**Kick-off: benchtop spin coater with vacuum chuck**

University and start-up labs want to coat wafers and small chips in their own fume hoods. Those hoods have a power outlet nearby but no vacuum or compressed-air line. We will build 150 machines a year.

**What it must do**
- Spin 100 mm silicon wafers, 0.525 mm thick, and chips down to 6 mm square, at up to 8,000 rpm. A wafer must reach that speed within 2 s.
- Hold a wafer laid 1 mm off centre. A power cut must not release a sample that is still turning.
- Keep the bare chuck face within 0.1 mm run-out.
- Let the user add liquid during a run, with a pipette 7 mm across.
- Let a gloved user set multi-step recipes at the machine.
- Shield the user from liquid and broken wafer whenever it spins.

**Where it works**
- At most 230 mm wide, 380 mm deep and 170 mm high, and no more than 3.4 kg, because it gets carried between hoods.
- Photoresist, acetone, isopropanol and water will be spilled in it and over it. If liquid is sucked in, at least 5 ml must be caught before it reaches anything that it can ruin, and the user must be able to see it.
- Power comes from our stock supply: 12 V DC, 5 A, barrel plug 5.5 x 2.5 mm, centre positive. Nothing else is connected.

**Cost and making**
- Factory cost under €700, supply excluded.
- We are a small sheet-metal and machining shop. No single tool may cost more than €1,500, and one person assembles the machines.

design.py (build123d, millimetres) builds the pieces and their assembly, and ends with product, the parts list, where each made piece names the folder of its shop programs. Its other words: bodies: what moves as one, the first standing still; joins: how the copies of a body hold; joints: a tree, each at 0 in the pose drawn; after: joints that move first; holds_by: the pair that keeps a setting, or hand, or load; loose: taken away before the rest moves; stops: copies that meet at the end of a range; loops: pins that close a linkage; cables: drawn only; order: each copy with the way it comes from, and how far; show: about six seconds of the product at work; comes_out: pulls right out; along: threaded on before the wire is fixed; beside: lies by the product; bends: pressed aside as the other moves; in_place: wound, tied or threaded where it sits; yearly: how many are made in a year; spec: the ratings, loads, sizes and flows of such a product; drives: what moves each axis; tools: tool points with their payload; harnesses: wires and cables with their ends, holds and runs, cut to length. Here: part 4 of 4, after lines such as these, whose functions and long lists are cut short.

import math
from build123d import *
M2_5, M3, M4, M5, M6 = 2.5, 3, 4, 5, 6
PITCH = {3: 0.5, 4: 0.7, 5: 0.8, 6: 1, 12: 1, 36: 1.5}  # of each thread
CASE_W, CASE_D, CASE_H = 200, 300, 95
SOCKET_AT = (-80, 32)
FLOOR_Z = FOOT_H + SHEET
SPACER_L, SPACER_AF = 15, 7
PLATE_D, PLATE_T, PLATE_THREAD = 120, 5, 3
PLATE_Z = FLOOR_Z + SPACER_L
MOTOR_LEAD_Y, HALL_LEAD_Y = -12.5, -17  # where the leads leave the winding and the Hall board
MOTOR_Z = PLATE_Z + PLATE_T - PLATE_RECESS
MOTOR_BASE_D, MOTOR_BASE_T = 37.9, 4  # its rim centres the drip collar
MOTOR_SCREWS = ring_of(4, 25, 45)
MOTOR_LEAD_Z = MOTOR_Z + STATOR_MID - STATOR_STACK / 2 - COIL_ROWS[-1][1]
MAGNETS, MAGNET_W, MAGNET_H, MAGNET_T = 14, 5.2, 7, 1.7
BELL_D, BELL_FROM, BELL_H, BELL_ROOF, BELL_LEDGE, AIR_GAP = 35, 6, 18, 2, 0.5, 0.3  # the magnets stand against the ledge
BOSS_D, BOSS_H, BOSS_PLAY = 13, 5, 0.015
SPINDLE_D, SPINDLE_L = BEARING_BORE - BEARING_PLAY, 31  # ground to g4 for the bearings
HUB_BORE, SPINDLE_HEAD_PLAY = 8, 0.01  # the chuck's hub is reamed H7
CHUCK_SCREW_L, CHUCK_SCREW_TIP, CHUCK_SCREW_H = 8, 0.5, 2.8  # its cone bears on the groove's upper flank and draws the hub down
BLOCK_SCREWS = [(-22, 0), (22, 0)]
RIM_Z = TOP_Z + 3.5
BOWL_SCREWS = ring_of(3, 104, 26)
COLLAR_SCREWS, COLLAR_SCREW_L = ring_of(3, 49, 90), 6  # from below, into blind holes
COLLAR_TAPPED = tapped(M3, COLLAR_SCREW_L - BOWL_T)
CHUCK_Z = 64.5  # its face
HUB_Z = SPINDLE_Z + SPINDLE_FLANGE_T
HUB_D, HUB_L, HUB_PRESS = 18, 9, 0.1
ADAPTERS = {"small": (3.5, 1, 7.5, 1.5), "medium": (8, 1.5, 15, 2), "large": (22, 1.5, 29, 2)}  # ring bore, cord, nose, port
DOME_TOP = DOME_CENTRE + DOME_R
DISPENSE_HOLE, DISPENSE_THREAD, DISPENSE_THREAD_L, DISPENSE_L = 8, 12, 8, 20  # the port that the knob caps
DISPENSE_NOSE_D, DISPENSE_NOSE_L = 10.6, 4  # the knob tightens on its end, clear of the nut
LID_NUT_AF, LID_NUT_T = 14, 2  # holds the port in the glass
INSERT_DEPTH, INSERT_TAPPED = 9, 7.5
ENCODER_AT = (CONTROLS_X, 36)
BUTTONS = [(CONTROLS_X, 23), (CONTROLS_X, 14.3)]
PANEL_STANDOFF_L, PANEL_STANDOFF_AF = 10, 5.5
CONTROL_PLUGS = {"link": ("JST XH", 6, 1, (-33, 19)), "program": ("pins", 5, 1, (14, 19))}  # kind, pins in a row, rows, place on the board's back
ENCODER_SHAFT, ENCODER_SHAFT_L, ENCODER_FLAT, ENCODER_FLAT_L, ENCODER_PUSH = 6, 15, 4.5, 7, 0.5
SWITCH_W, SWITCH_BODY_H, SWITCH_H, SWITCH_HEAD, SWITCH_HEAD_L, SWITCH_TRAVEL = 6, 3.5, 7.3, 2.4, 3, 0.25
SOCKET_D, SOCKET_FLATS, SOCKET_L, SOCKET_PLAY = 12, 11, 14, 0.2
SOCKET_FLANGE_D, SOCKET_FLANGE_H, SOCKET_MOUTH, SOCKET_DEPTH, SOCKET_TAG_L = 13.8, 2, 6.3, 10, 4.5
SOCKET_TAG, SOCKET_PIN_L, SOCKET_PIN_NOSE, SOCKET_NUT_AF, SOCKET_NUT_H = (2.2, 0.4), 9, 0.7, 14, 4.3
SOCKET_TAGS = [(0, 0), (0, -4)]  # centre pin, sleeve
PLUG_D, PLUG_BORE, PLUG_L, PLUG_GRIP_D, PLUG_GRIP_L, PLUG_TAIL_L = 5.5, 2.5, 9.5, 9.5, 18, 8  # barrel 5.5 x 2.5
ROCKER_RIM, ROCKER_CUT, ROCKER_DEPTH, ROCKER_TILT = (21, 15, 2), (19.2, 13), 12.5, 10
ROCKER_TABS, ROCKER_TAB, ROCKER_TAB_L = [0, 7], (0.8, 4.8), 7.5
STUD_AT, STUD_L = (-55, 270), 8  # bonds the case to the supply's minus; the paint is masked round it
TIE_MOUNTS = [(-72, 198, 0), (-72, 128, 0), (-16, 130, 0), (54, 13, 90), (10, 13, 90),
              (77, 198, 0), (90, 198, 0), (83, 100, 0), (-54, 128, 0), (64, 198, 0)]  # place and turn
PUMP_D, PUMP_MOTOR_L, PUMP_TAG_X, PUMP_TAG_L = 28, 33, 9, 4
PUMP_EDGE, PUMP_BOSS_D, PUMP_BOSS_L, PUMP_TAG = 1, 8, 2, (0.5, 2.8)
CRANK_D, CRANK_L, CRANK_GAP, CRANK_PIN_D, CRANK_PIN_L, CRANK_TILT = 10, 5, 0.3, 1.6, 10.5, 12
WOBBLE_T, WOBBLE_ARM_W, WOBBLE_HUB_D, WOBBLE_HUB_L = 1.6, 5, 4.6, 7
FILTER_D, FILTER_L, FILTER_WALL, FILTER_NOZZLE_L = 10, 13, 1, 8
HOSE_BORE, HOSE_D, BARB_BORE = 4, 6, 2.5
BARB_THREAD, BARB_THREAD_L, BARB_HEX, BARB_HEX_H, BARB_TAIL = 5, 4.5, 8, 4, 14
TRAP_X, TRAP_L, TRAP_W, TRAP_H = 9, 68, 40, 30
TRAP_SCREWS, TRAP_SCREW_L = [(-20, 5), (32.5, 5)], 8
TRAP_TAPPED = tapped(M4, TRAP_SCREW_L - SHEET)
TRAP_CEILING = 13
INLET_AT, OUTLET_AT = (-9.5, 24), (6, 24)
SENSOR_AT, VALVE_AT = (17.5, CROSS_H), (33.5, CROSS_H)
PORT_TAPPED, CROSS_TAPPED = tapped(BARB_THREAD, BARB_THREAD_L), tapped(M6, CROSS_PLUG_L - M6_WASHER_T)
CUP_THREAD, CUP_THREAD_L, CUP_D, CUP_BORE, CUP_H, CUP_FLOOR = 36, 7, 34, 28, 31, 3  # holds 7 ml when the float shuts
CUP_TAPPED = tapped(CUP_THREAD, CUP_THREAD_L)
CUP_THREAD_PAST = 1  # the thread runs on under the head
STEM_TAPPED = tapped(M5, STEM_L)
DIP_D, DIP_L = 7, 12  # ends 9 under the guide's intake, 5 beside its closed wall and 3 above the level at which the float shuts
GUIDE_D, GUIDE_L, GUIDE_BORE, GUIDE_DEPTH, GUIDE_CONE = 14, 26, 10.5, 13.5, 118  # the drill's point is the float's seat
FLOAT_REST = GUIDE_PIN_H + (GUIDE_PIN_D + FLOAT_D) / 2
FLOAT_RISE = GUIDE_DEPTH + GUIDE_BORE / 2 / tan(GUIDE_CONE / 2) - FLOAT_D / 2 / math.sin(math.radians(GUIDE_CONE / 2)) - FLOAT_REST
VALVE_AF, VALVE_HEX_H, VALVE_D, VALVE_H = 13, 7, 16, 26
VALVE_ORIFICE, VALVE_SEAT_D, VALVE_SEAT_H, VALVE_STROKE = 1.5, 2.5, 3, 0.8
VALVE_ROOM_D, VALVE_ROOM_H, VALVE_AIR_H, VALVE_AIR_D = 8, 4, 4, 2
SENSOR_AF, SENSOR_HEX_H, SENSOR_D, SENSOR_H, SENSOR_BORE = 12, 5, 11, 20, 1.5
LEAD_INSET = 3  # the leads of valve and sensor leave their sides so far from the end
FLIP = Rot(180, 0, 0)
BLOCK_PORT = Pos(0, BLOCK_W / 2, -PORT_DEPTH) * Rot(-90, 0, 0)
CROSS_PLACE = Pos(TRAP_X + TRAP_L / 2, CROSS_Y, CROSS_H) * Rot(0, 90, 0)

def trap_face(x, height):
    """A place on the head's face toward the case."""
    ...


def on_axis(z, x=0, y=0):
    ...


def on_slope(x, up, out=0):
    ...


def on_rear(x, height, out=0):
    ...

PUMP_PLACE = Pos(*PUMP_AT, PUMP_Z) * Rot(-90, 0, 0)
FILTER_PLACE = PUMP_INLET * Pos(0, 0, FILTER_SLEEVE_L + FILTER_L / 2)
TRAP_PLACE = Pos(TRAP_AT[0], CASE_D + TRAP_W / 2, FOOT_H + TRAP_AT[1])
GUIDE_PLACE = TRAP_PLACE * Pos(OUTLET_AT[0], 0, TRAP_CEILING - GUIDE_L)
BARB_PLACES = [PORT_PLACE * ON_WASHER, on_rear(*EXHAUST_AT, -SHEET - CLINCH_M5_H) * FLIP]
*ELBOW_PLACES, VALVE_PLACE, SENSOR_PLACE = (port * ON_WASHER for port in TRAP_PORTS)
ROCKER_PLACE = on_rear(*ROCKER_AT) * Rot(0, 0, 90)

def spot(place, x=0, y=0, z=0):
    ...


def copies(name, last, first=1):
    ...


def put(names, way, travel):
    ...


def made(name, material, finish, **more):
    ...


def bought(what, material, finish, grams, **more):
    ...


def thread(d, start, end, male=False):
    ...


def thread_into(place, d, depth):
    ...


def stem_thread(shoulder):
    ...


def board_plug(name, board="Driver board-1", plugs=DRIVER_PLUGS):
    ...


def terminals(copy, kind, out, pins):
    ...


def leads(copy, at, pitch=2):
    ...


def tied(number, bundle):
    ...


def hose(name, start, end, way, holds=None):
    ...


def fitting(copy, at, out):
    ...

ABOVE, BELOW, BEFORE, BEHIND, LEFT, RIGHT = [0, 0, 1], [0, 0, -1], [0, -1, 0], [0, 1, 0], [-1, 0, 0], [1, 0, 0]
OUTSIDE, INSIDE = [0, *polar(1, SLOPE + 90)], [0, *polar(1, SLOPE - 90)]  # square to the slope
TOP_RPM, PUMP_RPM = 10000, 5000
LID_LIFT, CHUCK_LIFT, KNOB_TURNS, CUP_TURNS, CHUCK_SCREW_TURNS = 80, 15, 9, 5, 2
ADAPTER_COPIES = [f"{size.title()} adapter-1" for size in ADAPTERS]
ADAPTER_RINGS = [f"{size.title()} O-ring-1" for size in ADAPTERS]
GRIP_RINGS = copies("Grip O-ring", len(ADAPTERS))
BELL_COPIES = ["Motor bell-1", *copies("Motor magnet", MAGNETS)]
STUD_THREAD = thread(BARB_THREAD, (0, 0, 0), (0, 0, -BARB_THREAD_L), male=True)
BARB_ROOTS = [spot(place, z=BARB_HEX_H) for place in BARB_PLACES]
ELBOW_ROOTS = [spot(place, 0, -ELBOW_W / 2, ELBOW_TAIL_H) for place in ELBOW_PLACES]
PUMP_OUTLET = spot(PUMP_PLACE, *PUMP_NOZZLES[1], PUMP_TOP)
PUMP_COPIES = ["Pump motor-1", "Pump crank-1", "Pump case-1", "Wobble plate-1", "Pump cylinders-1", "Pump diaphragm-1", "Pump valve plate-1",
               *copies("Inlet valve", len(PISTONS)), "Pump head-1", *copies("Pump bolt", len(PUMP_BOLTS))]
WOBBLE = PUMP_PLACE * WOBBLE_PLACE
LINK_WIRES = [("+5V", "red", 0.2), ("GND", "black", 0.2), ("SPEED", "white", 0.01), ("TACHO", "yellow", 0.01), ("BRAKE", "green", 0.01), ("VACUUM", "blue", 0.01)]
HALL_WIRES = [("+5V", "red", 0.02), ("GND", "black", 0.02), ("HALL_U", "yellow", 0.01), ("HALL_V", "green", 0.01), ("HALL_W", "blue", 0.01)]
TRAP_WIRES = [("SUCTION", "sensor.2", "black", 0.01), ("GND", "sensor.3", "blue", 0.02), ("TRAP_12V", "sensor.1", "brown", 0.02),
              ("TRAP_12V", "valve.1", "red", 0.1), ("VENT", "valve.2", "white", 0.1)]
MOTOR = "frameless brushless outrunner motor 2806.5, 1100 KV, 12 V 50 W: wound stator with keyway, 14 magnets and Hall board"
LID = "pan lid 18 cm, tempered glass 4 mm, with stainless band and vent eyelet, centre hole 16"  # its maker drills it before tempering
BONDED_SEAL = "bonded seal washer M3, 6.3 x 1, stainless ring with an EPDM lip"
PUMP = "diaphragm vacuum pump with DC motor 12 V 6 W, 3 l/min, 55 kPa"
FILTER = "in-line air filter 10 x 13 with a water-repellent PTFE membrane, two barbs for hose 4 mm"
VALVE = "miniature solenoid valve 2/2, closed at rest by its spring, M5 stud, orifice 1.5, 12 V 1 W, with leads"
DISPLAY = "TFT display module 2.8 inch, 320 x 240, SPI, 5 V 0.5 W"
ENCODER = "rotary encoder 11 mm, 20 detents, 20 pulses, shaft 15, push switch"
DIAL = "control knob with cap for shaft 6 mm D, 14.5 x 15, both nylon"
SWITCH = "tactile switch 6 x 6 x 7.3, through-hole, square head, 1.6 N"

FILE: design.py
SOCKET = "power socket for a 5.5 x 2.5 barrel plug, M12 x 1, two solder tags, 24 V 5 A"
ROCKER = "snap-in rocker switch, on-off, rim 21 x 15, two 4.8 tabs, 10 A"

product = {
    "name": "Benchtop spin coater with vacuum chuck",
    "yearly": 150,
    "pieces": {
        **made("Base", "steel DC01", "#1b1b20 paint"),
        **made("Cover", "steel DC01", "#1b1b20 paint"),
        **made("Warning label", "polyester film", "white plastic"),
        **made("Front label", "polyester film", "#202024 plastic"),
        **made("Motor plate", "aluminium 6061-T6", "anodised aluminium",
               threads=[thread(PLATE_THREAD, (x, y, 0), (x, y, PLATE_T)) for x, y in BOWL_SCREWS + BLOCK_SCREWS]),
        **made("Motor base", "aluminium 6061-T6", "anodised aluminium", threads=[thread(M3, (x, y, 0), (x, y, MOTOR_BASE_T)) for x, y in MOTOR_SCREWS]),
        **made("Motor bell", "free-cutting steel 11SMnPb30", "zinc steel",
               threads=[thread(M3, (BOSS_D / 2, 0, BELL_H + BOSS_H / 2), (SPINDLE_D / 2, 0, BELL_H + BOSS_H / 2))]),
        **made("Spindle", "stainless steel 420", "stainless steel"),  # hardened to 50 HRC for the two seals
        **made("Vacuum block", "aluminium 6061-T6", "anodised aluminium", threads=[thread_into(BLOCK_PORT, BARB_THREAD, PORT_TAPPED)]),
        **made("Bowl", "aluminium 3003-H14", "aluminium", inside="#2b2823 paint"),  # PTFE coat inside
        **made("Drip collar", "aluminium 6061-T6", "black anodised", threads=[thread(M3, (x, y, 0), (x, y, COLLAR_TAPPED)) for x, y in COLLAR_SCREWS]),
        **made("Chuck", "PP", "#d5d8dc plastic"),
        **made("Chuck hub", "aluminium 6061-T6", "anodised aluminium", threads=[thread(M3, (0, HUB_D / 2, CHUCK_SCREW_H), (0, HUB_BORE / 2, CHUCK_SCREW_H))]),
        **made("Small adapter", "PP", "#d5d8dc plastic"),
        **made("Medium adapter", "PP", "#d5d8dc plastic"),
        **made("Large adapter", "PP", "#d5d8dc plastic"),
        **made("Lid knob", "PA12", "#26262a plastic"),
        **made("Knob insert", "brass C360", "brass", threads=[thread(DISPENSE_THREAD, (0, 0, 0), (0, 0, INSERT_TAPPED))]),
        **made("Dispense port", "stainless steel 303", "stainless steel",
               threads=[thread(DISPENSE_THREAD, (0, 0, DISPENSE_L - DISPENSE_NOSE_L), (0, 0, DISPENSE_L - DISPENSE_NOSE_L - DISPENSE_THREAD_L), male=True)]),
        **made("Control board", "FR4", "green"),
        **made("Display gasket", "foam", "black rubber"),
        **made("Driver board", "FR4", "green"),
        **made("Pump bracket", "steel DC01", "zinc steel"),
        **made("Filter sleeve", "silicone", "white rubber"),
        **made("Trap head", "aluminium 6061-T6", "anodised aluminium", threads=[
            thread_into(FLIP, CUP_THREAD, CUP_TAPPED),
            thread_into(CROSS_PLACE, M6, CROSS_TAPPED),
            *[thread_into(Pos(x, 0, TRAP_CEILING) * FLIP, M5, STEM_TAPPED) for x, _ in (INLET_AT, OUTLET_AT)],
            *[thread_into(trap_face(*at), M4, TRAP_TAPPED) for at in TRAP_SCREWS],
            *[thread_into(trap_face(*at), BARB_THREAD, PORT_TAPPED) for at in (INLET_AT, OUTLET_AT, VALVE_AT, SENSOR_AT)]]),
        **made("Trap cup", "PP", "#d5d8dc plastic", threads=[thread(CUP_THREAD, (0, 0, CUP_THREAD_L), (0, 0, -CUP_THREAD_PAST), male=True)]),  # natural, translucent
        **made("Dip tube", "stainless steel 303", "stainless steel", threads=[stem_thread(DIP_L)]),
        **made("Float guide", "stainless steel 303", "stainless steel", threads=[stem_thread(GUIDE_L)]),
        "Foot": bought("self-adhesive rubber foot, square, 12.7 x 5", "rubber", "black rubber", 0.8),
        "Clinch nut": {"bought": "CLINCH M3"},
        "Exhaust nut": {"bought": "CLINCH M5"},
        "Floor standoff": {"bought": "STANDOFF M3x6"},
        "Bonding stud": {"bought": "STUD M3x8"},
        "Stud washer": {"bought": "ISO7089 M3"},
        "Stud nut": {"bought": "ISO10511 M3"},
        # Thread locker goes on the bell's set screw, the lid nut, the trap's two stems, and the screws of motor, block, plate, floor, bowl, collar, trap, pump and display.
        "Case screw": {"bought": "ISO7380 M3x6", "finish": "blackened steel"},
        "Panel screw": {"bought": "ISO7380 M3x5", "finish": "blackened steel"},
        "Board screw": {"bought": "ISO7380 M3x5", "finish": "blackened steel"},
        "Pump screw": {"bought": "ISO7380 M3x5", "finish": "blackened steel"},
        "Floor screw": {"bought": "ISO7380 M4x8", "finish": "blackened steel"},
        "Bowl screw": {"bought": "ISO7380 M3x8", "material": "stainless steel 316", "finish": "blackened steel"},
        "Collar screw": {"bought": "ISO7380 M3x6", "finish": "blackened steel"},
        "Trap screw": {"bought": "ISO7380 M4x8", "finish": "blackened steel"},
        "Gallery screw": {"bought": "ISO7380 M6x8", "material": "stainless steel 304", "finish": "stainless steel"},
        "Gallery washer": {"bought": "NYLON M6"},
        "Display screw": {"bought": "ISO7380 M2.5x10"},
        "Plate screw": {"bought": "ISO10642 M4x10"},
        "Motor screw": {"bought": "ISO10642 M3x8"},
        "Block screw": {"bought": "ISO4762 M3x12"},
        "Set screw": {"bought": "ISO4026 M3x4"},
        "Lid nut": bought("thin panel nut M12x1, hexagon 14, 2 thick, brass", "brass", "nickel", 1.1,
                          threads=[thread(DISPENSE_THREAD, (0, 0, 0), (0, 0, LID_NUT_T))]),
        "Lid washer": bought("plain washer M12, 12.2 x 24 x 2, stainless", "stainless steel 304", "stainless steel", 5.3),
        "Lid gasket": bought("flat gasket 14 x 24 x 1.5, silicone", "silicone", "white rubber", 0.5),
        "Chuck screw": bought("set screw ISO 4027 M3 x 8, cone point, stainless", "stainless steel 304", "stainless steel", 0.35,
                              threads=[thread(M3, (0, 0, 0), (0, 0, -CHUCK_SCREW_L), male=True)]),
        "Display nut": {"bought": "ISO4032 M2.5"},
        "Barb washer": {"bought": "NYLON M5"},
        "Pump washer": bought("large or penny washer ISO7093 M3, 9 x 0.8, zinc steel", "steel", "zinc steel", 0.35),
        "Sealing washer": bought(BONDED_SEAL, "stainless steel 316", "blackened steel", 0.14),
        "Washer lip": bought(BONDED_SEAL, "rubber EPDM", "black rubber", 0.01),
        "Plate spacer": bought("hexagon standoff M4 x 15, female-female, 7 across flats, aluminium", "aluminium", "aluminium", 1.3,
                               threads=[thread(M4, (0, 0, 0), (0, 0, SPACER_L))]),
        "Panel standoff": bought("hexagon standoff M3 x 10, female-female, 5.5 across flats, brass", "brass", "brass", 1.76,
                                 threads=[thread(M3, (0, 0, 0), (0, 0, PANEL_STANDOFF_L))]),
        "Display spacer": bought("round spacer M3 x 4, bore 3.2, outside 6, nylon", "PA6", "white plastic", 0.09),
        "Motor core": bought(MOTOR, "silicon steel", "steel", 12),
        "Motor windings": bought(MOTOR, "copper", "copper", 10),
        "Motor magnet": bought(MOTOR, "NdFeB", "nickel", 0.47),
        "Hall board": bought(MOTOR, "FR4", "green", 0.13),
        "Motor pin": bought("slotted spring pin ISO 8752 1.5 x 4, heavy duty, stainless", "stainless spring steel 301", "stainless steel", 0.03, flexible=True),
        "Lead bush": bought("cable bush for a 10 mm hole, bore 8.5, 4 long, flange 11.5", "rubber", "black rubber", 0.15),
        "Bearing outer ring": {"bought": "BEARING 685"},  # ordered in class P5, with C3 clearance; balls, cage and shields are drawn as part of this ring
        "Bearing inner ring": {"bought": "BEARING 685"},
        "Wave washer": bought("wave spring washer for shaft 5, 7.9 x 5.1 x 0.1, 8 N", "spring steel", "bright steel", 0.02, flexible=True),
        "Shim": bought("shim ring 5 x 6.8 x 0.5, steel", "steel", "steel", 0.06),
        "Backing shim": bought("shim ring 5 x 10 x 0.2, steel, DIN 988", "steel", "steel", 0.09),
        "Circlip": bought("shaft circlip DIN 471 5 x 0.6, groove 4.8 x 0.7", "spring steel", "blackened spring steel", 0.09, flexible=True),
        "Lip seal": bought("rotary shaft seal 4 x 10 x 4, spring-loaded PTFE lip, for dry running", "PTFE", "black plastic", 0.4),
        "Collar seal": bought("rotary shaft seal 12 x 18 x 3, lightly spring-loaded PTFE lip, for dry running", "PTFE", "black plastic", 0.6),
        "Hose elbow": bought("hose barb fitting M5, hose 4 mm, swivel elbow, nickel-plated brass", "brass", "nickel", 6.5, threads=[STUD_THREAD]),
        "Hose barb": bought("hose barb fitting M5, hose 4 mm, straight, nickel-plated brass", "brass", "nickel", 3.4, threads=[STUD_THREAD]),
        "Chuck O-ring": bought("O-ring 36 x 2.5, EPDM, 50 Shore, stretched on 37.5", "rubber EPDM", "black rubber", 0.7),
        "Rim seal": bought("two-part polysulfide sealant, solvent-resistant, non-sag, 50 Shore, 2.5 ml", "polysulfide rubber", "black rubber", 3.5),
        "Grip O-ring": bought("O-ring 45 x 1, EPDM, 50 Shore", "rubber EPDM", "black rubber", 0.13),
        "Hub O-ring": {"bought": "ORING 8x1.5", "material": "rubber EPDM"},
        "Cup O-ring": {"bought": "ORING 30x1.5", "material": "rubber EPDM"},  # wiped with PFPE grease
        "Collar O-ring": {"bought": "ORING 55x1.5", "material": "rubber EPDM"},
        "Small O-ring": {"bought": "ORING 3.5x1", "material": "rubber EPDM"},
        "Medium O-ring": {"bought": "ORING 8x1.5", "material": "rubber EPDM"},
        "Large O-ring": {"bought": "ORING 22x1.5", "material": "rubber EPDM"},
        "Lid glass": bought(LID, "tempered soda-lime glass", "clear", 285),
        "Lid band": bought(LID, "stainless steel 304", "polished stainless steel", 39),
        "Vent eyelet": bought(LID, "stainless steel 304", "polished stainless steel", 0.6),
        "Lid bush": bought("flanged bush 14 x 16 x 5, flange 24 x 1.5, silicone", "silicone", "white rubber", 0.7),
        "Display board": bought(DISPLAY, "FR4", "red plastic", 14),
        "Display screen": bought(DISPLAY, "glass", "#1f6fd0 plastic", 18),
        "Encoder body": bought(ENCODER, "zinc steel", "zinc steel", 4.3),
        "Encoder shaft": bought(ENCODER, "aluminium", "aluminium", 1.1),
        "Control knob": bought(DIAL, "PA66", "black plastic", 1.4),
        "Control knob cap": bought(DIAL, "PA66", "#3d7fe0 plastic", 0.1),
        "Switch body": bought(SWITCH, "PA6", "black plastic", 0.25),
        "Switch plunger": bought(SWITCH, "POM", "grey plastic", 0.06),
        "Button cap": bought("round cap 6.3 x 8.2 for a square switch head of 2.4, nylon", "PA66", "#2a2a30 plastic", 0.27),
        "Socket body": bought(SOCKET, "PA6-GF30", "black plastic", 2, threads=[thread(SOCKET_D, (0, 0, -SOCKET_L), (0, 0, 0), male=True)]),
        "Socket contacts": bought(SOCKET, "brass, nickel-plated", "nickel", 0.55),
        "Socket nut": bought("panel nut M12 x 1, 14 across flats", "brass, nickel-plated", "nickel", 2, threads=[thread(SOCKET_D, (0, 0, 0), (0, 0, SOCKET_NUT_H))]),
        "Power plug": bought("DC barrel plug 5.5 x 2.5, 12 V 5 A, moulded on the supply's lead", "PVC", "black plastic", 4),
        "Rocker housing": bought(ROCKER, "PA66", "black plastic", 3),
        "Rocker": bought(ROCKER, "PA66", "black plastic", 1),
        "Tie mount": bought("self-adhesive cable tie mount 12.5 x 12.5", "PA66", "white plastic", 0.3),
        "Pump motor": bought(PUMP, "steel", "zinc steel", 62),
        "Pump crank": bought(PUMP, "steel", "steel", 4),
        "Pump case": bought(PUMP, "PP", "black plastic", 2.7),
        "Wobble plate": bought(PUMP, "POM", "white plastic", 0.4),
        "Pump cylinders": bought(PUMP, "PP", "black plastic", 1.5),
        "Pump diaphragm": bought(PUMP, "rubber EPDM", "black rubber", 1),
        "Pump valve plate": bought(PUMP, "PP", "black plastic", 1.3),
        "Inlet valve": bought(PUMP, "rubber EPDM", "black rubber", 0.02),
        "Pump head": bought(PUMP, "PP", "black plastic", 1.6),
        "Pump bolt": bought(PUMP, "steel", "zinc steel", 0.65),
        "Intake filter": bought(FILTER, "PP", "#d5d8dc plastic", 0.9),
        "Filter membrane": bought(FILTER, "PTFE, porous", "white plastic", 0.1),
        "Pump tie": bought("cable tie 3.6 x 140, nylon, 180 N", "PA66", "natural white nylon", 0.7, flexible=True),
        "Grommet": bought("rubber grommet for a 7 mm hole, 7 x 4.2, 1 mm panel", "rubber", "black rubber", 0.35),
        "Float ball": bought("hollow ball 10 mm, polypropylene", "PP", "white plastic", 0.2),  # 0.38 g/ml, so it rides half out of acetone
        "Float pin": bought("slotted spring pin ISO 8752 2 x 14, heavy duty, stainless", "stainless spring steel 301", "stainless steel", 0.21, flexible=True),
        "Vent valve": bought(VALVE, "brass, nickel-plated", "nickel", 26, threads=[STUD_THREAD]),
        "Valve armature": bought(VALVE, "stainless steel 430", "stainless steel", 1.8),
        "Vacuum sensor": bought("pressure sensor 0 to -100 kPa, M5 stud, 12 V 0.2 W, output 1 to 5 V, with leads", "PBT", "dark grey plastic", 6, threads=[STUD_THREAD]),
    },
    "bodies": {
        "frame": ["Base-1"],
        "rotor": ["Spindle-1", *BELL_COPIES, "Set screw-1", *copies("Shim", 2), "Wave washer-1", "Backing shim-1", "Circlip-1", *copies("Bearing inner ring", 2)],
        "chuck": ["Chuck-1", "Chuck hub-1", "Chuck O-ring-1", "Hub O-ring-1"],
        "chuck screw": ["Chuck screw-1"],
        "lid": ["Lid glass-1", "Lid band-1", "Vent eyelet-1", "Lid bush-1", "Dispense port-1", "Lid gasket-1", "Lid washer-1", "Lid nut-1"],
        "lid knob": ["Lid knob-1", "Knob insert-1"],
        "pump crank": ["Pump crank-1"],
        "wobble plate": ["Wobble plate-1"],
        "armature": ["Valve armature-1"],
        "trap cup": ["Trap cup-1", "Cup O-ring-1"],
        "float": ["Float ball-1"],
        "control knob": ["Encoder shaft-1", "Control knob-1", "Control knob cap-1"],
        "vacuum button": ["Switch plunger-1", "Button cap-1"],
        "run button": ["Switch plunger-2", "Button cap-2"],
        "rocker": ["Rocker-1"],
    },
    "joins": [
        *[[name, "Base-1", "press"] for name in [*copies("Clinch nut", 13), *copies("Floor standoff", 8), "Exhaust nut-1", "Bonding stud-1"]],  # clinched
        *[[name, "Base-1", "glue"] for name in copies("Foot", 4) + copies("Tie mount", len(TIE_MOUNTS))],
        ["Warning label-1", "Cover-1", "glue"],
        ["Front label-1", "Cover-1", "glue"],
        ["Display gasket-1", "Cover-1", "glue"],
        *[["Rim seal-1", name, "glue"] for name in ("Bowl-1", "Cover-1")],  # for service, cover and bowl lift off as one
        ["Rocker housing-1", "Base-1", "snap"],
        ["Power plug-1", "Socket contacts-1", "press"],  # a sprung contact grips it, and it pulls out by hand
        *[[name, "Motor base-1", "glue"] for name in ("Motor core-1", "Hall board-1")],
        *[[name, "Motor bell-1", "glue"] for name in copies("Motor magnet", MAGNETS)],  # a comb spaces them
        *[[name, "Motor base-1", "press"] for name in copies("Bearing outer ring", 2) + copies("Motor pin", 3)],
        ["Lead bush-1", "Motor plate-1", "press"],
        ["Lip seal-1", "Vacuum block-1", "press"],
        ["Collar seal-1", "Drip collar-1", "press"],
        ["Chuck hub-1", "Chuck-1", "press"],
        ["Chuck O-ring-1", "Chuck-1", "press"],  # this ring and the adapters' are held by their own stretch
        *[[ring, cap, "press"] for ring, cap in zip(ADAPTER_RINGS, ADAPTER_COPIES)],
        *[[ring, cap, "press"] for ring, cap in zip(GRIP_RINGS, ADAPTER_COPIES)],  # 47 outside, in a groove of 46.75
        ["Lid bush-1", "Lid glass-1", "press"],
        ["Dispense port-1", "Lid bush-1", "press"],
        ["Knob insert-1", "Lid knob-1", "glue"],
        *[[name, "Control board-1", "solder"] for name in ["Display board-1", "Encoder body-1", *copies("Switch body", 2)]],
        ["Control knob-1", "Encoder shaft-1", "press"],
        *[[cap, plunger, "press"] for cap, plunger in zip(copies("Button cap", 2), copies("Switch plunger", 2))],
        ["Pump tie-1", "Pump motor-1", "tie"],
        ["Pump tie-2", "Pump case-1", "tie"],
        *[[name, "Pump bracket-1", "tie"] for name in copies("Pump tie", 2)],
        *[["Filter sleeve-1", name, "press"] for name in ("Pump head-1", "Intake filter-1")],  # stretched over both nozzles
        ["Float pin-1", "Float guide-1", "press"],
    ],
    "joints": [
        {"name": "spindle", "type": "hinge", "on": "frame", "moves": "rotor", "at": spot(on_axis(MOTOR_Z)), "axis": ABOVE},
        {"name": "pump", "type": "hinge", "on": "frame", "moves": "pump crank", "at": spot(PUMP_PLACE), "axis": BEHIND},
        {"name": "wobble", "type": "ball", "on": "frame", "moves": "wobble plate", "at": spot(WOBBLE), "axis": BEHIND, "range": [-2 * CRANK_TILT, 2 * CRANK_TILT]},
        {"name": "lid", "type": "slide", "on": "frame", "moves": "lid", "at": spot(on_axis(RIM_Z)), "axis": ABOVE, "range": [0, LID_LIFT], "loose": True},
        {"name": "lid knob", "type": "screw", "on": "lid", "moves": "lid knob", "at": spot(on_axis(RIM_Z + DOME_TOP)), "axis": ABOVE,
         "pitch": PITCH[DISPENSE_THREAD], "range": [0, 360 * KNOB_TURNS], "comes_out": True},
        {"name": "vent valve", "type": "slide", "on": "frame", "moves": "armature", "at": spot(VALVE_PLACE), "axis": BEFORE, "range": [0, VALVE_STROKE]},
        {"name": "trap cup", "type": "screw", "on": "frame", "moves": "trap cup", "at": spot(TRAP_PLACE), "axis": BELOW,
         "pitch": PITCH[CUP_THREAD], "range": [0, 360 * CUP_TURNS], "comes_out": True},
        {"name": "float", "type": "slide", "on": "frame", "moves": "float", "at": spot(GUIDE_PLACE, z=FLOAT_REST), "axis": ABOVE, "range": [0, FLOAT_RISE],
         "holds_by": "load"},
        # Seated, the chuck is locked by its screw; with that backed out of the groove, it is lifted off by hand, and drops back if let go
        {"name": "chuck", "type": "slide", "on": "rotor", "moves": "chuck", "at": spot(on_axis(HUB_Z)), "axis": ABOVE, "range": [0, CHUCK_LIFT],
         "comes_out": True, "holds_by": "hand", "after": {"lid": LID_LIFT, "chuck screw": 360 * CHUCK_SCREW_TURNS}},
        {"name": "chuck screw", "type": "screw", "on": "chuck", "moves": "chuck screw", "at": spot(on_axis(HUB_Z + CHUCK_SCREW_H, 0, HUB_D / 2)), "axis": BEHIND,
         "pitch": PITCH[M3], "range": [0, 360 * CHUCK_SCREW_TURNS], "after": {"lid": LID_LIFT}},
        {"name": "control knob", "type": "turn-slide", "on": "frame", "moves": "control knob", "at": spot(on_slope(*ENCODER_AT)), "axis": INSIDE,
         "range": [0, ENCODER_PUSH]},
        {"name": "vacuum button", "type": "slide", "on": "frame", "moves": "vacuum button", "at": spot(on_slope(*BUTTONS[0])), "axis": INSIDE,
         "range": [0, SWITCH_TRAVEL]},
        {"name": "run button", "type": "slide", "on": "frame", "moves": "run button", "at": spot(on_slope(*BUTTONS[1])), "axis": INSIDE,
         "range": [0, SWITCH_TRAVEL]},
        {"name": "power switch", "type": "hinge", "on": "frame", "moves": "rocker", "at": spot(ROCKER_PLACE, z=ROCKER_RIM[2] / 2), "axis": LEFT,
         "range": [0, 2 * ROCKER_TILT]},
    ],
    "stops": [
        {"joint": "lid", "at": 0, "between": ["Lid band-1", "Bowl-1"]},
        {"joint": "lid knob", "at": 0, "between": ["Knob insert-1", "Dispense port-1"]},
        {"joint": "trap cup", "at": 0, "between": ["Trap cup-1", "Trap head-1"]},
        {"joint": "float", "at": 0, "between": ["Float ball-1", "Float pin-1"]},
        {"joint": "float", "at": FLOAT_RISE, "between": ["Float ball-1", "Float guide-1"]},
        {"joint": "chuck", "at": 0, "between": ["Chuck hub-1", "Spindle-1"]},
        {"joint": "chuck screw", "at": 0, "between": ["Chuck screw-1", "Spindle-1"]},
    ],
    # the tilted pin rocks the wobble plate; the rubber cups keep it from turning
    "loops": [{"between": ["pump crank", "wobble plate"], "at": spot(WOBBLE, z=-WOBBLE_HUB_L / 2), "axis": spot(Rot(WOBBLE.orientation), z=1)}],
    "bends": [["Pump diaphragm-1", "Wobble plate-1"]],
    "drives": [
        # 1100 rpm/V gives 13,200 rpm at 12 V, and 0.0087 N m an ampere; the driver allows 4 A, and 5.8 A on a ramp.
        # Rotor, chuck and a 100 mm wafer have 2.8e-5 kg m2, so 5,000 rpm/s takes 0.015 N m; the two seals take 0.005, and the rest is for iron and air.
        {"joint": "spindle", "by": ["Motor core-1", "Motor magnet-1"], "rated": 0.035, "peak": 0.05, "speed": 6 * TOP_RPM, "brake": False},
        # Three cups of 0.2 ml, with a stroke of 3.1 mm, sweep 3 l/min. 55 kPa holds with 69 N on the chuck, and 24, 3.9 and 0.9 N on the adapters.
        {"joint": "pump", "by": ["Pump motor-1", "Pump crank-1"], "rated": 0.008, "peak": 0.03, "speed": 6 * PUMP_RPM, "brake": False},
        {"joint": "vent valve", "by": ["Vent valve-1", "Valve armature-1"], "rated": 0.5, "peak": 1, "speed": 100, "brake": False},
    ],
    "tools": [{"on": "Chuck-1", "at": spot(on_axis(CHUCK_Z)), "payload_kg": 0.025}],  # a 100 mm wafer, or an adapter with its sample
    "beside": ADAPTER_COPIES + ADAPTER_RINGS + GRIP_RINGS,
    # Supply: an external brick, 12 V 5 A, through the barrel socket; the rocker breaks the plus wire, and the fuse is on the driver board.
    # The case is bonded to the minus wire at a stud of its own, harness Power.
    # Spindle motor: three-phase bridge on the driver board, 4 A, harness Motor; three Hall sensors, harness Hall, give position and speed from standstill.
    # The bridge brakes it at a measured current, and a chopper burns the rotor's 15 J in a 4.7 ohm resistor, which holds the rail at 13.5 V.
    # If the chopper sticks on, a resettable fuse of 0.5 A in series cuts the resistor off within 4 s; the chuck then coasts to a stop.
    # Pump: low-side MOSFET on the driver board, 12 V 0.5 A behind a resettable fuse of 0.75 A, harness Pump.
    # Vacuum sensor: 12 V 0.02 A, to an analogue input of the driver board, harness Trap; under 30 kPa of suction the spindle is braked.
    # Vent valve: low-side MOSFET on the driver board, 12 V 0.1 A, harness Trap; it frees the sample once the chuck stands.
    # Without power it stays shut, so the sample is held while the chuck runs down. Valve and sensor share a resettable fuse of 0.2 A.
    # Control board with display, encoder, vacuum button and run/stop button: 5 V 0.2 A from the driver board, harness Link.
    # Commutation, current limits, braking and venting are the work of firmware, which this design does not include
    # The lid is loose and has no interlock: the warning label asks for it, and the run/stop button brakes the chuck.
    "harnesses": [
        {"name": "Supply lead",
         "ends": {"plug": {"on": "Socket contacts-1", "drawn": "Power plug-1", "by": "barrel", "out": BEHIND,
                           "at": spot(on_rear(*SOCKET_AT, SOCKET_FLANGE_H + PLUG_GRIP_L + PLUG_TAIL_L))},
                  "brick": {"by": "open", "at": [-128, 402, 2], "out": [0.9, -0.4, 0]}},
         "runs": [["plug", 104, [-89, 352, 24], [-94, 374, 20], [-102, 388, 6], "brick"]],
         "cables": [{"kind": "2x0.5 DC lead", "d": 3.5, "from": "plug", "to": "brick", "amps": 5}]},
        {"name": "Power", "after": "Board screw-8",
         "ends": {"socket": terminals("Socket contacts-1", "solder", BEFORE, [spot(on_rear(*SOCKET_AT), x, y, -SOCKET_L - SOCKET_TAG_L) for x, y in SOCKET_TAGS]),
                  "rocker": terminals("Rocker housing-1", "spade 4.8", BEFORE, [spot(ROCKER_PLACE, x, 0, -ROCKER_DEPTH - ROCKER_TAB_L) for x in ROCKER_TABS]),
                  "case": {"on": "Bonding stud-1", "by": "ring M3", "at": [*STUD_AT, FLOOR_Z], "out": BEFORE, "row": ABOVE},
                  "driver": board_plug("power")},
         "holds": {"fork": {"at": [-80, 222, 16], "along": BEHIND}, "rear": tied(1, 3), "side": tied(2, 3)},
         "runs": [["socket", 70, [-88, 250, 31], "fork"], ["rocker", 80, [-91, 245, 40], "fork"], ["case", 50, "fork"],
                  {"via": ["fork", 28, "rear", 75, "side", 65, "driver"], "cover": "twisted"}],
         "wires": [["SUPPLY", "socket.1", "rocker.1", "AWG20 red", 5], ["VIN", "rocker.2", "driver.1", "AWG20 red", 5],
                   ["GND", "socket.2", "driver.2", "AWG20 black", 5], ["GND", "socket.2", "case.1", "AWG20 black", 0]]},
        {"name": "Motor", "after": "Board screw-8",
         "ends": {"motor": leads("Motor windings-1", spot(on_axis(MOTOR_LEAD_Z, 0, MOTOR_LEAD_Y))), "driver": {**board_plug("motor"), "fitted_in_place": True}},
         "holds": {"floor": tied(3, 4)},
         "runs": [{"via": ["motor", 75, spot(on_axis(PLATE_Z - 3, 0, MOTOR_LEAD_Y)), [-4, 170, 10], "floor", 66, "driver"], "cover": "sleeve"}],
         "wires": [[phase, f"motor.{k}", f"driver.{k}", "AWG20 black silicone", 4] for k, phase in enumerate("UVW", 1)]},
        {"name": "Hall", "after": "Board screw-8",
         "ends": {"hall": leads("Hall board-1", spot(on_axis(MOTOR_Z + MOTOR_BASE_T, 0, HALL_LEAD_Y)), 1), "driver": {**board_plug("hall"), "fitted_in_place": True}},
         "holds": {"floor": tied(9, 2)},
         "runs": [["hall", 95, spot(on_axis(PLATE_Z - 3, 0, HALL_LEAD_Y)), [-24, 168, 14], "floor", 115, [-56, 88, 28], [-42, 60, 36], "driver"]],
         "wires": [[net, f"driver.{k}", f"hall.{k}", f"AWG28 {colour}", amps] for k, (net, colour, amps) in enumerate(HALL_WIRES, 1)]},
        {"name": "Pump", "after": "Board screw-8",
         "ends": {"pump": terminals("Pump motor-1", "solder", ABOVE, [spot(PUMP_PLACE, side * PUMP_TAG_X, -PUMP_TAG[1] / 2, 1 - PUMP_MOTOR_L - PUMP_TAG_L) for side in (-1, 1)]),
                  "driver": board_plug("pump")},
         "runs": [{"via": ["pump", 60, "driver"], "cover": "twisted"}],
         "wires": [["PUMP_12V", "driver.1", "pump.1", "AWG24 red", 0.5], ["PUMP", "driver.2", "pump.2", "AWG24 black", 0.5]]},
        {"name": "Trap", "after": "Board screw-8",
         "ends": {"valve": leads("Vent valve-1", spot(VALVE_PLACE, 0, -VALVE_D / 2, VALVE_H - LEAD_INSET)),
                  "sensor": leads("Vacuum sensor-1", spot(SENSOR_PLACE, 0, -SENSOR_D / 2, SENSOR_H - LEAD_INSET)), "driver": board_plug("trap")},
         "holds": {"fork": {"at": [80, 256, 34], "along": BEFORE}, "rear": tied(7, 3), "side": tied(8, 3), "right": tied(4, 3), "left": tied(5, 3)},
         "runs": [["valve", 34, "fork"], ["sensor", 45, "fork"],
                  {"via": ["fork", 70, [87, 236, 30], "rear", 103, [92, 143, 11], "side", 110, [83, 30, 11], "right", 46, "left", 52, "driver"], "cover": "sleeve"}],
         "wires": [[net, f"driver.{k}", pin, f"AWG26 {colour}", amps] for k, (net, pin, colour, amps) in enumerate(TRAP_WIRES, 1)]},
        {"name": "Link", "after": "Board screw-8",
         "ends": {"driver": board_plug("link"), "control": board_plug("link", "Control board-1", CONTROL_PLUGS)},
         "runs": [["driver", 150, "control"]],
         "wires": [[net, f"driver.{k}", f"control.{k}", f"AWG26 {colour}", amps] for k, (net, colour, amps) in enumerate(LINK_WIRES, 1)]},
        hose("Chuck hose", fitting("Hose barb-1", BARB_ROOTS[0], BEHIND), fitting("Hose elbow-1", ELBOW_ROOTS[0], BELOW), [137, [17, 275, 16]]),
        hose("Suction hose", fitting("Hose elbow-2", ELBOW_ROOTS[1], BELOW), fitting("Intake filter-1", spot(FILTER_PLACE, z=FILTER_L / 2), BEHIND),
             [135, [52, 262, 14], "floor", 100], {"floor": tied(10, HOSE_D)}),

        hose("Exhaust hose", fitting("Pump head-1", PUMP_OUTLET, BEHIND), fitting("Hose barb-2", BARB_ROOTS[1], BEFORE),
             [135, [66, 140, 13], "floor", 100], {"floor": tied(6, HOSE_D)}),
    ],
    "order": [
        {"put": ["Base-1"]},
        {"put": copies("Clinch nut", 3), "path": [[0, 0, -5], [15, 0, 0], [0, 0, 20]]},
        {"put": copies("Clinch nut", 6, 4), "path": [[0, 0, -5], [-15, 0, 0], [0, 0, 20]]},
        {"put": ["Clinch nut-7", "Clinch nut-8", "Clinch nut-10"], "path": [[0, 5, 0], [15, 0, 0], [0, 0, 100]]},
        {"put": ["Clinch nut-9", "Clinch nut-11"], "path": [[0, 5, 0], [-15, 0, 0], [0, 0, 100]]},
        {"put": ["Clinch nut-12"], "path": [[0, -5, 0], [15, 0, 0], [0, 0, 100]]},
        {"put": ["Clinch nut-13", "Exhaust nut-1"], "path": [[0, -5, 0], [-15, 0, 0], [0, 0, 100]]},
        put([*copies("Floor standoff", 8), "Bonding stud-1"], BELOW, 15),
        put(copies("Case screw", 13, 12), BEHIND, 10),
        put(copies("Foot", 4), BELOW, 10),
        {"put": copies("Tie mount", len(TIE_MOUNTS)), "path": [[0, 0, 20], [-9, 0, 0], [0, 0, 90]]},
        put(["Socket body-1", "Socket contacts-1"], BEHIND, 25),
        put("Socket nut-1", BEFORE, 25),
        put(["Rocker housing-1", "Rocker-1"], BEHIND, 25),
        put("Hose barb-2", BEFORE, 10),
        {"group": "vacuum block", "steps": [
            {"put": ["Vacuum block-1"]},
            put("Lip seal-1", ABOVE, 10),
            put("Barb washer-1", BEHIND, 10),
            put("Hose barb-1", BEHIND, 10)]},
        {"group": "bell", "steps": [{"put": ["Motor bell-1"]}, put(copies("Motor magnet", MAGNETS), BELOW, 10)]},
        {"group": "drive", "steps": [
            {"put": ["Motor base-1"]},
            put(copies("Motor pin", 2), ABOVE, 20),
            put("Motor pin-3", BEHIND, 20),
            put(["Bearing outer ring-1", "Bearing inner ring-1"], BELOW, 10),  # a sleeve presses on each outer ring, so no force passes through the balls
            put(["Bearing outer ring-2", "Bearing inner ring-2"], ABOVE, 10),
            put("Hall board-1", ABOVE, 20),
            put(["Motor core-1", "Motor windings-1"], ABOVE, 20),
            put("Shim-2", ABOVE, 10),
            put("@bell", ABOVE, 20),
            put("Spindle-1", ABOVE, 40),
            put("Shim-1", BELOW, 15),
            put("Wave washer-1", BELOW, 15),
            put("Backing shim-1", BELOW, 15),
            put("Circlip-1", BELOW, 15),
            put("Set screw-1", RIGHT, 20),
            put("Motor plate-1", BELOW, 20),
            put(copies("Motor screw", 4), BELOW, 15),
            put("Lead bush-1", BELOW, 15),
            put("@vacuum block", BELOW, 15),
            put(copies("Block screw", 2), BELOW, 20),
            put(copies("Plate spacer", 4), BELOW, 20),
            put(copies("Plate screw", 4), ABOVE, 15)]},
        put("@drive", ABOVE, 110),
        put(copies("Floor screw", 4), BELOW, 15),
        {"group": "float valve", "steps": [{"put": ["Float guide-1"]}, put("Float ball-1", BELOW, 15), put("Float pin-1", BEHIND, 15)]},
        {"group": "trap", "steps": [
            {"put": ["Trap head-1"]},
            put("@float valve", BELOW, 40),
            put("Dip tube-1", BELOW, 40),
            put("Gallery washer-1", RIGHT, 10),
            put("Gallery screw-1", RIGHT, 15),
            put(copies("Barb washer", 5, 2), BEFORE, 10),
            put(["Vent valve-1", "Valve armature-1"], BEFORE, 30),
            put("Vacuum sensor-1", BEFORE, 30)]},
        put("@trap", BEHIND, 40),
        put(copies("Trap screw", 2), BEFORE, 15),
        put(copies("Hose elbow", 2), BEFORE, 30),
        {"group": "trap cup", "steps": [{"put": ["Trap cup-1"]}, put("Cup O-ring-1", ABOVE, 10)]},
        {"put": ["@trap cup"], "path": [[0, 0, -GUIDE_L - 1], [0, TRAP_W, 0]]},
        {"group": "pump", "steps": [
            {"put": ["Pump bracket-1"]},
            put(copies("Grommet", 4), ABOVE, 10),
            put(PUMP_COPIES, ABOVE, 20),
            put("Filter sleeve-1", BEHIND, 10),
            put(["Intake filter-1", "Filter membrane-1"], BEHIND, 10),
            {"put": copies("Pump tie", 2), "in_place": "tied"}]},
        put("@pump", ABOVE, 110),
        put(copies("Pump washer", 4), ABOVE, 100),
        put(copies("Pump screw", 4), ABOVE, 100),
        put("Driver board-1", ABOVE, 100),
        put(copies("Board screw", 8, 5), ABOVE, 100),
        put("Stud washer-1", ABOVE, 100),
        put("Stud nut-1", ABOVE, 100),
        {"group": "controls", "steps": [
            {"put": ["Control board-1"]},
            put(["Encoder body-1", "Encoder shaft-1"], OUTSIDE, 10),
            put(["Switch body-1", "Switch plunger-1"], OUTSIDE, 10),
            put(["Switch body-2", "Switch plunger-2"], OUTSIDE, 10),
            put(copies("Button cap", 2), OUTSIDE, 10),
            put(copies("Display spacer", 4), OUTSIDE, 10),
            put(["Display board-1", "Display screen-1"], OUTSIDE, 20),
            put(copies("Display screw", 4), OUTSIDE, 15),
            put(copies("Display nut", 4), INSIDE, 10),
            put(copies("Panel standoff", 4), OUTSIDE, 15),
            put(copies("Board screw", 4), INSIDE, 10)]},
        {"group": "cover", "steps": [
            {"put": ["Cover-1"]},
            put("Display gasket-1", INSIDE, 10),
            put("@controls", INSIDE, 25),
            put(copies("Panel screw", 4), OUTSIDE, 10),
            put(["Control knob-1", "Control knob cap-1"], OUTSIDE, 20)]},
        put("@cover", OUTSIDE, 120),
        put(copies("Case screw", 6), ABOVE, 10),
        put(copies("Case screw", 11, 7), BEFORE, 10),
        {"group": "collar", "steps": [{"put": ["Drip collar-1"]}, put("Collar seal-1", ABOVE, 10), put("Collar O-ring-1", BELOW, 10)]},
        {"group": "bowl", "steps": [{"put": ["Bowl-1"]}, put("@collar", ABOVE, 90), put(copies("Collar screw", 3), BELOW, 15)]},
        put("@bowl", ABOVE, 90),
        put(copies("Sealing washer", 3) + copies("Washer lip", 3), ABOVE, 90),
        put(copies("Bowl screw", 3), ABOVE, 90),
        {"put": ["Rim seal-1"], "in_place": "poured"},  # gunned in under the rim; wax on the top flanges keeps it off the base
        {"group": "chuck", "steps": [
            {"put": ["Chuck hub-1"]},
            put("Hub O-ring-1", ABOVE, 10),
            put("Chuck-1", ABOVE, 30),  # with its side hole over the hub's thread
            put("Chuck O-ring-1", ABOVE, 10)]},
        put("@chuck", ABOVE, 80),
        {"put": ["Chuck screw-1"], "path": [[0, 25, 0], [0, 0, 60]]},
        {"group": "lid knob", "steps": [{"put": ["Lid knob-1"]}, put("Knob insert-1", BELOW, 15)]},
        {"group": "lid", "steps": [
            {"put": ["Lid glass-1", "Lid band-1", "Vent eyelet-1"]},
            put("Lid bush-1", BELOW, 35),
            put("Dispense port-1", BELOW, 45),
            put("Lid gasket-1", ABOVE, 20),
            put("Lid washer-1", ABOVE, 20),
            put("Lid nut-1", ABOVE, 15),
            put("@lid knob", ABOVE, 15)]},
        put("@lid", ABOVE, 20),
        put("Warning label-1", ABOVE, 10),
        put("Front label-1", BEFORE, 10),
        put("Power plug-1", BEHIND, 15),
        *[step for size, cap, ring, grip in zip(ADAPTERS, ADAPTER_COPIES, ADAPTER_RINGS, GRIP_RINGS) for step in (
            {"group": f"{size} adapter", "steps": [{"put": [cap]}, put(grip, BELOW, 10), put(ring, ABOVE, 10)]}, put(f"@{size} adapter", ABOVE, 20))],
    ],
    "show": [
        {"move": {"lid": LID_LIFT}, "seconds": 0.8},
        {"move": {"vacuum button": SWITCH_TRAVEL}, "seconds": 0.15},
        {"move": {"vacuum button": 0, "pump": 360}, "seconds": 0.15},
        {"move": {"lid": 0, "control knob.turn": 180, "pump": 2160}, "seconds": 0.8},
        {"move": {"run button": SWITCH_TRAVEL, "pump": 2520}, "seconds": 0.15},
        {"move": {"run button": 0, "spindle": 360, "pump": 3600}, "seconds": 0.5, "steady": True},
        {"move": {"spindle": 3240, "pump": 7920}, "seconds": 2, "steady": True},
        {"move": {"spindle": 3600, "pump": 9000}, "seconds": 0.5, "steady": True},
        {"move": {"vent valve": VALVE_STROKE}, "seconds": 0.15},
        {"move": {"lid": LID_LIFT}, "seconds": 0.8},
        {"move": {"lid": 0, "vent valve": 0}, "seconds": 0.6},
    ],
    "spec": {
        "size": [CASE_W, CASE_D + TRAP_W, 151],  # with the trap on the rear wall; the adapters lie loose behind it
        "grams": 3100,
        "volts": 12,
        "watts": 60,
        "rpm": TOP_RPM,
        "wafer": 100,
        "mbar": 460,
        "range_c": [10, 40],
        "vacuum": ["Chuck-1", "Chuck hub-1", "Spindle-1", "Vacuum block-1", "Trap head-1", "Trap cup-1"],
        "wetted": ["Bowl-1", "Chuck-1", "Chuck O-ring-1", "Drip collar-1", "Collar O-ring-1", "Lid glass-1", "Lid band-1", "Vent eyelet-1", "Dispense port-1",
                   "Collar seal-1", "Chuck screw-1", *copies("Sealing washer", 3), *copies("Washer lip", 3), *copies("Bowl screw", 3),
                   *ADAPTER_COPIES, *ADAPTER_RINGS, *GRIP_RINGS,
                   "Dip tube-1", "Trap cup-1", "Float guide-1", "Float ball-1", "Float pin-1"],  # the passage to the trap is wet only by mishap
        "meets": ["photoresist", "acetone", "isopropanol", "water"],
        "mates": [["Chuck-1", "wafer chuck 100", spot(on_axis(CHUCK_Z)), ABOVE]],  # it takes a 100 mm wafer, but on a face of only 45
        "flows": [{"of": "air", "bar": -0.55, "in": spot(on_axis(CHUCK_Z - 1)), "out": spot(BARB_PLACES[1], z=1 - BARB_THREAD_L), "bore": 1.5},
                  {"of": "air", "bar": 0.55, "in": spot(VALVE_PLACE, VALVE_AF / 2 - 1, 0, VALVE_AIR_H), "out": spot(TRAP_PLACE, INLET_AT[0], 0, INLET_AT[1]),
                   "open": {"vent valve": VALVE_STROKE}, "shut": {"vent valve": 0}},
                  {"of": "air", "bar": -0.55, "in": spot(TRAP_PLACE, INLET_AT[0], 0, INLET_AT[1]), "out": spot(TRAP_PLACE, OUTLET_AT[0], 0, OUTLET_AT[1]),
                   "open": {"float": 0}, "shut": {"float": FLOAT_RISE}}],
    },
}
